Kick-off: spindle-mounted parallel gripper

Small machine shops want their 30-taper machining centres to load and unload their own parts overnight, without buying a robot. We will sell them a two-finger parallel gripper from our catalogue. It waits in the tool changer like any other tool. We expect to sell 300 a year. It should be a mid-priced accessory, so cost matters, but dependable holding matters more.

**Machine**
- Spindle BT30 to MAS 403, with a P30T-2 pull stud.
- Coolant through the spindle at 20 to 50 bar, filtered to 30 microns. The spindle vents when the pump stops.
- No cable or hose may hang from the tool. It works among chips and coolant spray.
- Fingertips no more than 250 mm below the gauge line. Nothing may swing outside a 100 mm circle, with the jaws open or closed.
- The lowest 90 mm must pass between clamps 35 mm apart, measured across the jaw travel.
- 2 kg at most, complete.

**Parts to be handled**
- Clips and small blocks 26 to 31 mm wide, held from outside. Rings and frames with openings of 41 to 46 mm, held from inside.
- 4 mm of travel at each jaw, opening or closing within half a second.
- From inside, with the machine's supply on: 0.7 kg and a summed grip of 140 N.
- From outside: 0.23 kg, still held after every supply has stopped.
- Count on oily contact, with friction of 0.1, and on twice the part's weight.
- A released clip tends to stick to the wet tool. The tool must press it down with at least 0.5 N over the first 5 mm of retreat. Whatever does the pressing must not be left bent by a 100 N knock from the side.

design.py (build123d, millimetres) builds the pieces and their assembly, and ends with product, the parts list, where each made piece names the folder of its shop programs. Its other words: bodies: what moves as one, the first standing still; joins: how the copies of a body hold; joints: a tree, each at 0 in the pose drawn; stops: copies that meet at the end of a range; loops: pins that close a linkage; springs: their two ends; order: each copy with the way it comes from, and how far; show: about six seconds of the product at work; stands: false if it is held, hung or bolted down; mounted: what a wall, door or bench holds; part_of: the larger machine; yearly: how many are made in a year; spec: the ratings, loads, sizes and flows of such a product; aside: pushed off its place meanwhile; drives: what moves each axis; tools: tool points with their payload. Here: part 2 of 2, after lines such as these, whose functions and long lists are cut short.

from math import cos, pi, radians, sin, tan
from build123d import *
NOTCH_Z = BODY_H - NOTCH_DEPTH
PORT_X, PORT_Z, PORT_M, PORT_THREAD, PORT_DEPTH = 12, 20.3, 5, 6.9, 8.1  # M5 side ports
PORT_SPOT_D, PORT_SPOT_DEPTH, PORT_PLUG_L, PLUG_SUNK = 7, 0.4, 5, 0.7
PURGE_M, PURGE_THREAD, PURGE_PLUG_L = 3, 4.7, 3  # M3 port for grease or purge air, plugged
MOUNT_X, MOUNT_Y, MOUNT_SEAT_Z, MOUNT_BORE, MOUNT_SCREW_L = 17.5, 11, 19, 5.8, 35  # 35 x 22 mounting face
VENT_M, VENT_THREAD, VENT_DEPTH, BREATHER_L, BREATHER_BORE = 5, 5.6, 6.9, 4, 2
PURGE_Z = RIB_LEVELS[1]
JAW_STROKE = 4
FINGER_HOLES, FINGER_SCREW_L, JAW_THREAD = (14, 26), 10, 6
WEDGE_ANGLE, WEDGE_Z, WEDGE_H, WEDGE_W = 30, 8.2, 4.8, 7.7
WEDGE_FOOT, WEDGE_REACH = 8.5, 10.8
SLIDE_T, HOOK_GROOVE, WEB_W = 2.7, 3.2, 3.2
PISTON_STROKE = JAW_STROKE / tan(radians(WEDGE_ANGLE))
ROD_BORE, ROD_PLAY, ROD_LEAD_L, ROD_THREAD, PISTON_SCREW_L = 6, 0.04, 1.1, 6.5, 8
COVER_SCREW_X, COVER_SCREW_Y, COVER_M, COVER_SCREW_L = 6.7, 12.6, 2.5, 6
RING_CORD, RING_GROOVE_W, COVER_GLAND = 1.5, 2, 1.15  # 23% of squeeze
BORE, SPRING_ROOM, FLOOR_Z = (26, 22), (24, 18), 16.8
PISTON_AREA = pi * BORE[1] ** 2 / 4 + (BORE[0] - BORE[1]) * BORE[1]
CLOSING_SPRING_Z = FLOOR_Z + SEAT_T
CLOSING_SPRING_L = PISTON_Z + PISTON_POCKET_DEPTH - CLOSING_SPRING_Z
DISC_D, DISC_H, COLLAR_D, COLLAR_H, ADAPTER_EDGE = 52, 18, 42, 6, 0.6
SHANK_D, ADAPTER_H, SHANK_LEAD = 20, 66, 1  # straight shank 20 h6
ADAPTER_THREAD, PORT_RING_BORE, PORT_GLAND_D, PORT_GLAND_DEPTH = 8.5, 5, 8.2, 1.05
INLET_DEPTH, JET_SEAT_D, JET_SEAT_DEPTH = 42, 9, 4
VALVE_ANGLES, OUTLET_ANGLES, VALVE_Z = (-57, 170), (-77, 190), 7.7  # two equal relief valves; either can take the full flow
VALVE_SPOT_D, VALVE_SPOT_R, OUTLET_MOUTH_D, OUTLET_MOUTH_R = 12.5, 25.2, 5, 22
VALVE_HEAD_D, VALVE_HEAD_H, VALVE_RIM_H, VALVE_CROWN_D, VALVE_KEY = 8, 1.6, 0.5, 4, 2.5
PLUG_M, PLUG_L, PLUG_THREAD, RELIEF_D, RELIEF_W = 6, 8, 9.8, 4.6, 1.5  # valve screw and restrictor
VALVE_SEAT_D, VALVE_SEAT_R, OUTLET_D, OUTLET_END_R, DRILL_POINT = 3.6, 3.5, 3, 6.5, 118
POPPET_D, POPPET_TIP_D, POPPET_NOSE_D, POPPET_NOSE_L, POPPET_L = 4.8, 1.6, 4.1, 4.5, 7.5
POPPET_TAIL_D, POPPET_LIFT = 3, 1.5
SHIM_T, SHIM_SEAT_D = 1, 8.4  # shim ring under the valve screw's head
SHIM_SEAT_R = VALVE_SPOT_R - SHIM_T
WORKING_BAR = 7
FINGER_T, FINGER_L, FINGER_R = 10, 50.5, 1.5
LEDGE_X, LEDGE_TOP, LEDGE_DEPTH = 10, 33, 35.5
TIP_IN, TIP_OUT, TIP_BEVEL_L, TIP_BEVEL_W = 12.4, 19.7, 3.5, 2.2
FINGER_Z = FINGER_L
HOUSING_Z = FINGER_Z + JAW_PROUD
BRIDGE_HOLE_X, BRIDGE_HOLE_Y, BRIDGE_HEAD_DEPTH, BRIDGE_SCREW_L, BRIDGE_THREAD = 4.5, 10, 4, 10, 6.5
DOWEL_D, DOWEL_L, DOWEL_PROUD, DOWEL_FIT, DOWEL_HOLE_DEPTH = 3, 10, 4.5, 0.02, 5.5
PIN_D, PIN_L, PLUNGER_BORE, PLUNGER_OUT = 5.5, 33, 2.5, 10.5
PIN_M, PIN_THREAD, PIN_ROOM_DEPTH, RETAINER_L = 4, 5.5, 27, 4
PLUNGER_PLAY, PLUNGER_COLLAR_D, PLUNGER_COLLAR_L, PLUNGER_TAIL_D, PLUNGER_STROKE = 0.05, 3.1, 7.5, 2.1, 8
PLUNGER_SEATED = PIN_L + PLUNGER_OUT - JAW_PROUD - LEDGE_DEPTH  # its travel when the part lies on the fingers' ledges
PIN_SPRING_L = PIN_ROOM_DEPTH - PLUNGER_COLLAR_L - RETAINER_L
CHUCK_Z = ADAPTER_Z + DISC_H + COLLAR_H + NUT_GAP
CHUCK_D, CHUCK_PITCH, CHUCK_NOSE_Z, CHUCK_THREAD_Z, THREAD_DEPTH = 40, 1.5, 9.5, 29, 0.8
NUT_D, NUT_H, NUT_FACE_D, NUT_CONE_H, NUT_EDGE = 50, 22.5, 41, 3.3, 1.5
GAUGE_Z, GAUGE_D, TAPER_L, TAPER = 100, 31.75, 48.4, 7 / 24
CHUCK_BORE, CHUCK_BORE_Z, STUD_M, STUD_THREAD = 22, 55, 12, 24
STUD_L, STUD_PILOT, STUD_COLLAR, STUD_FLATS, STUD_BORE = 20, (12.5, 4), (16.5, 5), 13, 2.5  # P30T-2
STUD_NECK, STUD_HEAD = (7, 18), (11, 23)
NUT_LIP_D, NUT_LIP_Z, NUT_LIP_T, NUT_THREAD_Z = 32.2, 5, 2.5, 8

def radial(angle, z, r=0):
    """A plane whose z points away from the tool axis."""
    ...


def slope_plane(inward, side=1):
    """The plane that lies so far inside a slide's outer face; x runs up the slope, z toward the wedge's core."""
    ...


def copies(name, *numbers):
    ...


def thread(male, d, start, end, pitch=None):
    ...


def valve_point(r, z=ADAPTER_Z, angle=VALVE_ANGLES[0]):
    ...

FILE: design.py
def wedge_loop(body, side):
    plane = slope_plane(SLIDE_T / 2, side)
    at = plane.origin + plane.x_dir * ((WEDGE_Z + WEDGE_H / 2 - plane.origin.Z) / plane.x_dir.Z)
    return {"between": [body, "piston"], "type": "slot", "at": [at.X, 0, HOUSING_Z + at.Z], "axis": [0, 1, 0], "along": list(plane.x_dir)}


UP, DOWN = [0, 0, 1], [0, 0, -1]
VALVE_WAY, SECOND_WAY = [list(radial(a, 0).z_dir) for a in VALVE_ANGLES]
ALLOY, CASE_STEEL, STAINLESS = "aluminium 7075-T6", "case-hardening steel 16MnCr5", "stainless steel 303"
GOLD, PLUG_THREADS = "#aaa06a aluminium", [thread(True, PLUG_M, (0, 0, -PLUG_L), (0, 0, -RELIEF_W))]
STUD_Z = GAUGE_Z + TAPER_L
INLET = [0, 0, CHUCK_Z + STUD_Z + STUD_HEAD[1] - 1]
GRIP_Z = FINGER_Z - (LEDGE_DEPTH + FINGER_L) / 2
PISTON_FORCE = round(PISTON_AREA * WORKING_BAR / 10)

product = {
    "name": "Coolant-driven spindle gripper",
    "yearly": 300,
    "part_of": "30-taper machining centre",
    "stands": False,
    "mounted": ["Collet chuck-1"],
    "pieces": {
        "Housing": {"folder": "housing", "material": ALLOY, "finish": GOLD},
        "Cylinder cover": {"folder": "cylinder_cover", "material": ALLOY, "finish": GOLD},
        "Piston": {"folder": "piston", "material": ALLOY, "finish": "aluminium"},
        "Adapter": {"folder": "adapter", "material": ALLOY, "finish": "#25282d aluminium", "threads": [
            thread(False, PLUG_M, (0, 0, ADAPTER_H - JET_SEAT_DEPTH), (0, 0, ADAPTER_H - JET_SEAT_DEPTH - PLUG_THREAD)),
            *[thread(False, PLUG_M, valve_point(SHIM_SEAT_R, 0, a), valve_point(VALVE_SPOT_R - PLUG_THREAD, 0, a)) for a in VALVE_ANGLES]]},
        "Base jaw": {"folder": "base_jaw", "material": CASE_STEEL, "finish": "blackened steel"},
        "Wedge hook": {"folder": "wedge_hook", "material": CASE_STEEL, "finish": "blackened steel"},
        "Spring seat": {"folder": "spring_seat", "material": "phosphor bronze", "finish": "bronze"},
        "Closing spring": {"folder": "closing_spring", "material": "stainless steel 304", "finish": "stainless steel"},
        "Wedge cover": {"folder": "wedge_cover", "material": "stainless steel 304", "finish": "stainless steel"},
        "Mounting sleeve": {"folder": "mounting_sleeve", "material": STAINLESS, "finish": "stainless steel"},
        "Finger sleeve": {"folder": "finger_sleeve", "material": STAINLESS, "finish": "stainless steel"},
        "Restrictor": {"folder": "restrictor", "material": STAINLESS, "finish": "stainless steel", "threads": PLUG_THREADS},
        "Valve screw": {"folder": "valve_screw", "material": STAINLESS, "finish": "stainless steel", "threads": PLUG_THREADS},
        "Poppet": {"folder": "poppet", "material": STAINLESS, "finish": "stainless steel"},
        "Valve spring": {"folder": "valve_spring", "material": "stainless steel 304", "finish": "stainless steel"},
        "Left finger": {"folder": "left_finger", "material": "stainless steel 420", "finish": "stainless steel"},
        "Right finger": {"folder": "right_finger", "material": "stainless steel 420", "finish": "stainless steel"},
        "Pin bridge": {"folder": "pin_bridge", "material": STAINLESS, "finish": "stainless steel"},
        "Pin sleeve": {"folder": "pin_sleeve", "material": "stainless steel 420", "finish": "stainless steel"},
        "Plunger": {"folder": "plunger", "material": "stainless steel 420", "finish": "stainless steel"},  # hardened and tempered to a yield above 1,000 MPa
        "Pin spring": {"folder": "pin_spring", "material": "stainless steel 304", "finish": "stainless steel"},
        "Collet chuck": {"bought": "collet chuck BT30-ER32-100, through coolant", "material": "steel", "finish": "chrome", "grams": 830, "threads": [
            thread(True, CHUCK_D, (0, 0, CHUCK_NOSE_Z), (0, 0, CHUCK_THREAD_Z), CHUCK_PITCH),
            thread(False, STUD_M, (0, 0, STUD_Z - STUD_PILOT[1] - 2), (0, 0, STUD_Z - STUD_THREAD))]},
        "Pull stud": {"bought": "pull stud MAS 403 P30T-2, bored for coolant", "material": "steel", "finish": "steel", "grams": 30,
                      "threads": [thread(True, STUD_M, (0, 0, -STUD_PILOT[1]), (0, 0, -STUD_L))]},
        "Collet": {"bought": "sealed collet ER32, 20 mm", "material": "spring steel", "finish": "steel", "grams": 90},
        "Collet nut": {"bought": "collet nut ER32 UM, M40 x 1.5", "material": "steel", "finish": "#7d7272 steel", "grams": 135,
                       "threads": [thread(False, CHUCK_D, (0, 0, NUT_H), (0, 0, NUT_THREAD_Z), CHUCK_PITCH)]},
        "Piston ring": {"bought": "O-ring NBR 70, bore 21, cord 2, on an oval piston", "material": "rubber NBR", "finish": "black rubber", "grams": 0.3},
        "Cover gasket": {"bought": "O-ring NBR 70, bore 22, cord 1.5, on an oval spigot", "material": "rubber NBR", "finish": "black rubber", "grams": 0.2},
        "Breather": {"bought": "breather plug M5 x 4, hexagon socket, sintered filter 40 microns", "material": "stainless steel", "finish": "stainless steel",
                     "grams": 0.4, "threads": [thread(True, VENT_M, (0, 0, 0), (0, 0, -BREATHER_L))]},
        "Screw seal": {"bought": "bonded seal for M3, 3.6 x 7.5 x 1, stainless ring with NBR lip", "material": "stainless steel", "finish": "stainless steel", "grams": 0.2},
        "Valve shim": {"bought": f"shim ring {PLUG_M} x {VALVE_HEAD_D} x {SHIM_T}, stainless", "material": "stainless steel", "finish": "stainless steel", "grams": 0.2},
        "Rod ring": {"bought": f"ORING {ROD_BORE}x{RING_CORD}", "material": "rubber NBR"},
        "Port ring": {"bought": f"ORING {PORT_RING_BORE}x{RING_CORD}", "material": "rubber NBR"},
        "Piston screw": {"bought": f"ISO4762 M3x{PISTON_SCREW_L}", "finish": "stainless steel"},
        "Cover screw": {"bought": f"ISO4762 M{COVER_M}x{COVER_SCREW_L}", "finish": "stainless steel"},
        "Mounting screw": {"bought": f"ISO4762 M3x{MOUNT_SCREW_L}", "finish": "stainless steel"},
        "Finger screw": {"bought": f"ISO4762 M3x{FINGER_SCREW_L}", "finish": "stainless steel"},
        "Bridge screw": {"bought": f"ISO4762 M3x{BRIDGE_SCREW_L}", "finish": "stainless steel"},
        "Port plug": {"bought": f"ISO4026 M{PORT_M}x{PORT_PLUG_L}", "finish": "stainless steel"},
        "Purge plug": {"bought": f"ISO4026 M{PURGE_M}x{PURGE_PLUG_L}", "finish": "stainless steel"},
        "Pin retainer": {"bought": f"ISO4026 M{PIN_M}x{RETAINER_L}", "finish": "stainless steel"},
        "Dowel": {"bought": f"ISO2338 {DOWEL_D}x{DOWEL_L}", "finish": "stainless steel"},
    },
    "bodies": {
        "frame": ["Housing-1"],
        "piston": ["Piston-1", "Piston ring-1", "Screw seal-1", "Piston screw-1", "Wedge hook-1"],
        "left jaw": ["Base jaw-1", "Left finger-1", *copies("Finger sleeve", 1, 2), *copies("Finger screw", 1, 2)],
        "right jaw": ["Base jaw-2", "Right finger-1", *copies("Finger sleeve", 3, 4), *copies("Finger screw", 3, 4)],
        "plunger": ["Plunger-1"],
        "poppet": ["Poppet-1"],
        "second poppet": ["Poppet-2"],
    },
    # All screws are set with thread locker, and the port plugs with thread sealant; neither is listed
    "joins": [
        ["Collet-1", "Collet nut-1", "snap"],
        ["Spring seat-1", "Housing-1", "press"],
        ["Pin sleeve-1", "Pin bridge-1", "press"],
        ["Dowel-1", "Pin bridge-1", "press"],
        ["Dowel-2", "Pin bridge-1", "press"],
    ],
    "joints": [
        {"name": "piston", "type": "slide", "on": "frame", "moves": "piston", "at": [0, 0, HOUSING_Z + FLOOR_Z], "axis": DOWN, "range": [0, PISTON_STROKE]},
        {"name": "left jaw", "type": "slide", "on": "frame", "moves": "left jaw", "at": [-FINGER_HOLES[0], 0, HOUSING_Z + PURGE_Z], "axis": [-1, 0, 0], "range": [0, JAW_STROKE]},
        {"name": "right jaw", "type": "slide", "on": "frame", "moves": "right jaw", "at": [FINGER_HOLES[0], 0, HOUSING_Z + PURGE_Z], "axis": [1, 0, 0], "range": [0, JAW_STROKE]},
        {"name": "plunger", "type": "slide", "on": "frame", "moves": "plunger", "at": [0, 0, HOUSING_Z - PIN_ROOM_DEPTH], "axis": UP, "range": [0, PLUNGER_STROKE]},
        {"name": "relief", "type": "slide", "on": "frame", "moves": "poppet", "at": valve_point(VALVE_SEAT_R + POPPET_L), "axis": VALVE_WAY, "range": [0, POPPET_LIFT]},
        {"name": "second relief", "type": "slide", "on": "frame", "moves": "second poppet", "at": valve_point(VALVE_SEAT_R + POPPET_L, angle=VALVE_ANGLES[1]),
         "axis": SECOND_WAY, "range": [0, POPPET_LIFT]},
    ],
    "loops": [wedge_loop("left jaw", -1), wedge_loop("right jaw", 1)],
    "stops": [
        {"joint": "piston", "at": 0, "between": ["Piston-1", "Cylinder cover-1"]},
        {"joint": "piston", "at": PISTON_STROKE, "between": ["Piston-1", "Housing-1"]},
        {"joint": "plunger", "at": 0, "between": ["Plunger-1", "Pin sleeve-1"]},
        {"joint": "plunger", "at": PLUNGER_STROKE, "between": ["Plunger-1", "Pin retainer-1"]},
        {"joint": "relief", "at": 0, "between": ["Poppet-1", "Adapter-1"]},
        {"joint": "relief", "at": POPPET_LIFT, "between": ["Poppet-1", "Valve screw-1"]},
        {"joint": "second relief", "at": 0, "between": ["Poppet-2", "Adapter-1"]},
        {"joint": "second relief", "at": POPPET_LIFT, "between": ["Poppet-2", "Valve screw-2"]},
    ],
    "springs": [
        {"copy": "Closing spring-1", "from": ["frame", [0, 0, HOUSING_Z + CLOSING_SPRING_Z]], "to": ["piston", [0, 0, HOUSING_Z + CLOSING_SPRING_Z + CLOSING_SPRING_L]]},
        {"copy": "Pin spring-1", "from": ["plunger", [0, 0, HOUSING_Z - RETAINER_L - PIN_SPRING_L]], "to": ["frame", [0, 0, HOUSING_Z - RETAINER_L]]},
        {"copy": "Valve spring-1", "from": ["poppet", valve_point(VALVE_SEAT_R + POPPET_L)], "to": ["frame", valve_point(VALVE_SPOT_R - PLUG_L)]},
        {"copy": "Valve spring-2", "from": ["second poppet", valve_point(VALVE_SEAT_R + POPPET_L, angle=VALVE_ANGLES[1])],
         "to": ["frame", valve_point(VALVE_SPOT_R - PLUG_L, angle=VALVE_ANGLES[1])]},
    ],
    # The only supply is coolant at 20 to 50 bar, filtered to 30 microns by the machine, through the pull stud; the tool has no cables.
    # 468 mm2 of piston give 328 N at the distributor's 7 bar, and 2.5 l/min fill the cylinder in 0.08 s.
    # When the pump stops the machine vents the spindle, and the spring drives the coolant back.
    "drives": [{"joint": "piston", "by": ["Housing-1", "Piston-1"], "rated": PISTON_FORCE, "peak": PISTON_FORCE, "speed": 90, "brake": False}],
    # Two ratings, each with friction of 0.1 at the part and twice its weight, and 20 N taken off for the seals.
    # From inside, on the fingers' backs, only while the pump runs: 177 N or more (141 N with dry guides at 7.2 bar) for 0.7 kg.
    # From outside, on the spring, which keeps the part through a stop: 76 N or more (58 N with dry guides) for 0.23 kg and the pin's 1.2 N.
    "tools": [{"on": "Right finger-1", "at": [TIP_OUT, 0, GRIP_Z], "payload_kg": 0.7},
              {"on": "Left finger-1", "at": [0, 0, GRIP_Z], "payload_kg": 0.23}],
    # Rings, rod, ribs and slides go in with water-resistant grease, which is renewed through the purge port
    "order": [
        {"put": ["Housing-1"]},
        {"group": "seat", "steps": [{"put": ["Spring seat-1"]}, {"put": ["Rod ring-1"], "from": UP, "travel": 5}]},
        {"put": ["@seat"], "from": UP, "travel": 36},
        {"put": ["Base jaw-1"], "from": [-1, 0, 0], "travel": 35},
        {"put": ["Base jaw-2"], "from": [1, 0, 0], "travel": 35},
        {"put": ["Wedge hook-1"], "from": DOWN, "travel": 44, "aside": {"Base jaw-1": [-WEDGE_REACH, 0, 0], "Base jaw-2": [WEDGE_REACH, 0, 0]}},
        {"put": ["Closing spring-1"], "from": UP, "travel": 32},
        {"group": "piston", "steps": [{"put": ["Piston-1"]}, {"put": ["Piston ring-1"], "from": UP, "travel": 13}]},
        # A fixture holds the piston down on the spring until its screw is tight
        {"put": ["@piston"], "from": UP, "travel": 20},
        {"put": ["Screw seal-1"], "from": UP, "travel": 10},
        {"put": ["Piston screw-1"], "from": UP, "travel": 18},
        {"group": "cover", "steps": [{"put": ["Cylinder cover-1"]}, {"put": ["Cover gasket-1"], "from": DOWN, "travel": 5}]},
        {"put": ["@cover"], "from": UP, "travel": 12},
        {"put": copies("Cover screw", 1, 2, 3, 4), "from": UP, "travel": 12},
        {"put": [*copies("Port plug", 1, 2), "Purge plug-1"], "from": [0, -1, 0], "travel": 8},
        {"put": ["Breather-1"], "from": [0, 1, 0], "travel": 8},
        {"put": copies("Mounting sleeve", 1, 2), "from": UP, "travel": 6},
        {"group": "adapter", "steps": [
            {"put": ["Adapter-1"]},
            {"put": ["Restrictor-1"], "from": UP, "travel": 14},
            {"put": ["Poppet-1"], "from": VALVE_WAY, "travel": 25},
            {"put": ["Valve spring-1"], "from": VALVE_WAY, "travel": 16},
            {"put": ["Valve shim-1"], "from": VALVE_WAY, "travel": 4},
            {"put": ["Valve screw-1"], "from": VALVE_WAY, "travel": 10},
            {"put": ["Poppet-2"], "from": SECOND_WAY, "travel": 25},
            {"put": ["Valve spring-2"], "from": SECOND_WAY, "travel": 16},
            {"put": ["Valve shim-2"], "from": SECOND_WAY, "travel": 4},
            {"put": ["Valve screw-2"], "from": SECOND_WAY, "travel": 10},
            {"put": ["Port ring-1"], "from": DOWN, "travel": 5}]},
        {"put": ["@adapter"], "from": UP, "travel": 8},
        {"put": copies("Mounting screw", 1, 2, 3, 4), "from": DOWN, "travel": 60},
        {"put": ["Wedge cover-1"], "from": DOWN, "travel": 8},
        {"group": "pin", "steps": [
            {"put": ["Pin bridge-1"]},
            {"put": copies("Dowel", 1, 2), "from": UP, "travel": 8},
            {"put": ["Pin sleeve-1"], "from": UP, "travel": 40},
            {"put": ["Plunger-1"], "from": UP, "travel": 50},
            {"put": ["Pin spring-1"], "from": UP, "travel": 26},
            {"put": ["Pin retainer-1"], "from": UP, "travel": 10}]},
        {"put": ["@pin"], "from": DOWN, "travel": 60},
        {"put": copies("Bridge screw", 1, 2), "from": DOWN, "travel": 60},
        {"put": copies("Finger sleeve", 1, 2, 3, 4), "from": DOWN, "travel": 6},
        {"put": ["Left finger-1", "Right finger-1"], "from": DOWN, "travel": 55},
        {"put": copies("Finger screw", 2, 4), "from": DOWN, "travel": 52},
        # The arm hides the inner screws: they go in from the side and take a ball-end key
        {"put": copies("Finger screw", 1, 3), "path": [[0, 0, -FINGER_SCREW_L - 0.5], [0, -20, 0]]},
        {"group": "chuck", "steps": [
            {"put": ["Collet nut-1"]},
            {"put": ["Collet-1"], "from": UP, "travel": 25},
            {"put": ["Collet chuck-1"], "from": UP, "travel": 35},
            {"put": ["Pull stud-1"], "from": UP, "travel": 24}]},
        {"put": ["@chuck"], "from": UP, "travel": 46},
    ],
    "show": [
        {"move": {"piston": PISTON_STROKE}, "seconds": 0.9},
        {"move": {"relief": POPPET_LIFT / 2, "second relief": POPPET_LIFT / 2, "plunger": PLUNGER_SEATED}, "seconds": 0.9},
        {"move": {"relief": 0, "second relief": 0, "piston": 0}, "seconds": 1.2},
        {"move": {"piston": PISTON_STROKE}, "seconds": 1},
        {"move": {"relief": POPPET_LIFT / 2, "second relief": POPPET_LIFT / 2, "plunger": 0}, "seconds": 0.9},
        {"move": {"relief": 0, "second relief": 0, "piston": 0}, "seconds": 1.1},
    ],
    "spec": {
        "grams": 1500,  # 0.5 kg of gripper; the chuck's 1 kg is an estimate
        "work": [{"drive": "piston", "by": "fluid", "out": "right jaw", "travel": JAW_STROKE, "newtons": 140, "rated": PISTON_FORCE}],
        # The hardest grip is from inside, at 9 bar with one relief valve jammed shut; the pin takes a knock from the side
        "loads": [{"on": "Right finger-1", "newtons": 160, "way": [-1, 0, 0], "at": [TIP_OUT, 0, GRIP_Z]},
                  {"on": "Left finger-1", "newtons": 160, "way": [1, 0, 0], "at": [-TIP_OUT, 0, GRIP_Z]},
                  {"on": "Plunger-1", "newtons": 100, "way": [0, 1, 0], "at": [0, 0, HOUSING_Z - PIN_L - PLUNGER_OUT]},
                  {"in": "Housing-1", "bar": 9}, {"in": "Adapter-1", "bar": 50}],
        "flows": [{"of": "coolant", "bar": 8, "in": INLET, "out": valve_point(DISC_D / 2 - 1, angle=OUTLET_ANGLES[0]),
                   "open": {"relief": POPPET_LIFT}, "shut": {"relief": 0}, "bore": 0.8},
                  {"of": "coolant", "bar": 8, "in": INLET, "out": valve_point(DISC_D / 2 - 1, angle=OUTLET_ANGLES[1]),
                   "open": {"second relief": POPPET_LIFT}, "shut": {"second relief": 0}, "bore": 0.8},
                  {"of": "coolant", "bar": 8, "in": INLET, "out": [BORE[0] / 4, 0, HOUSING_Z + NOTCH_Z - 1],
                   "open": {"piston": PISTON_STROKE}, "bore": 0.8}],
    },
}
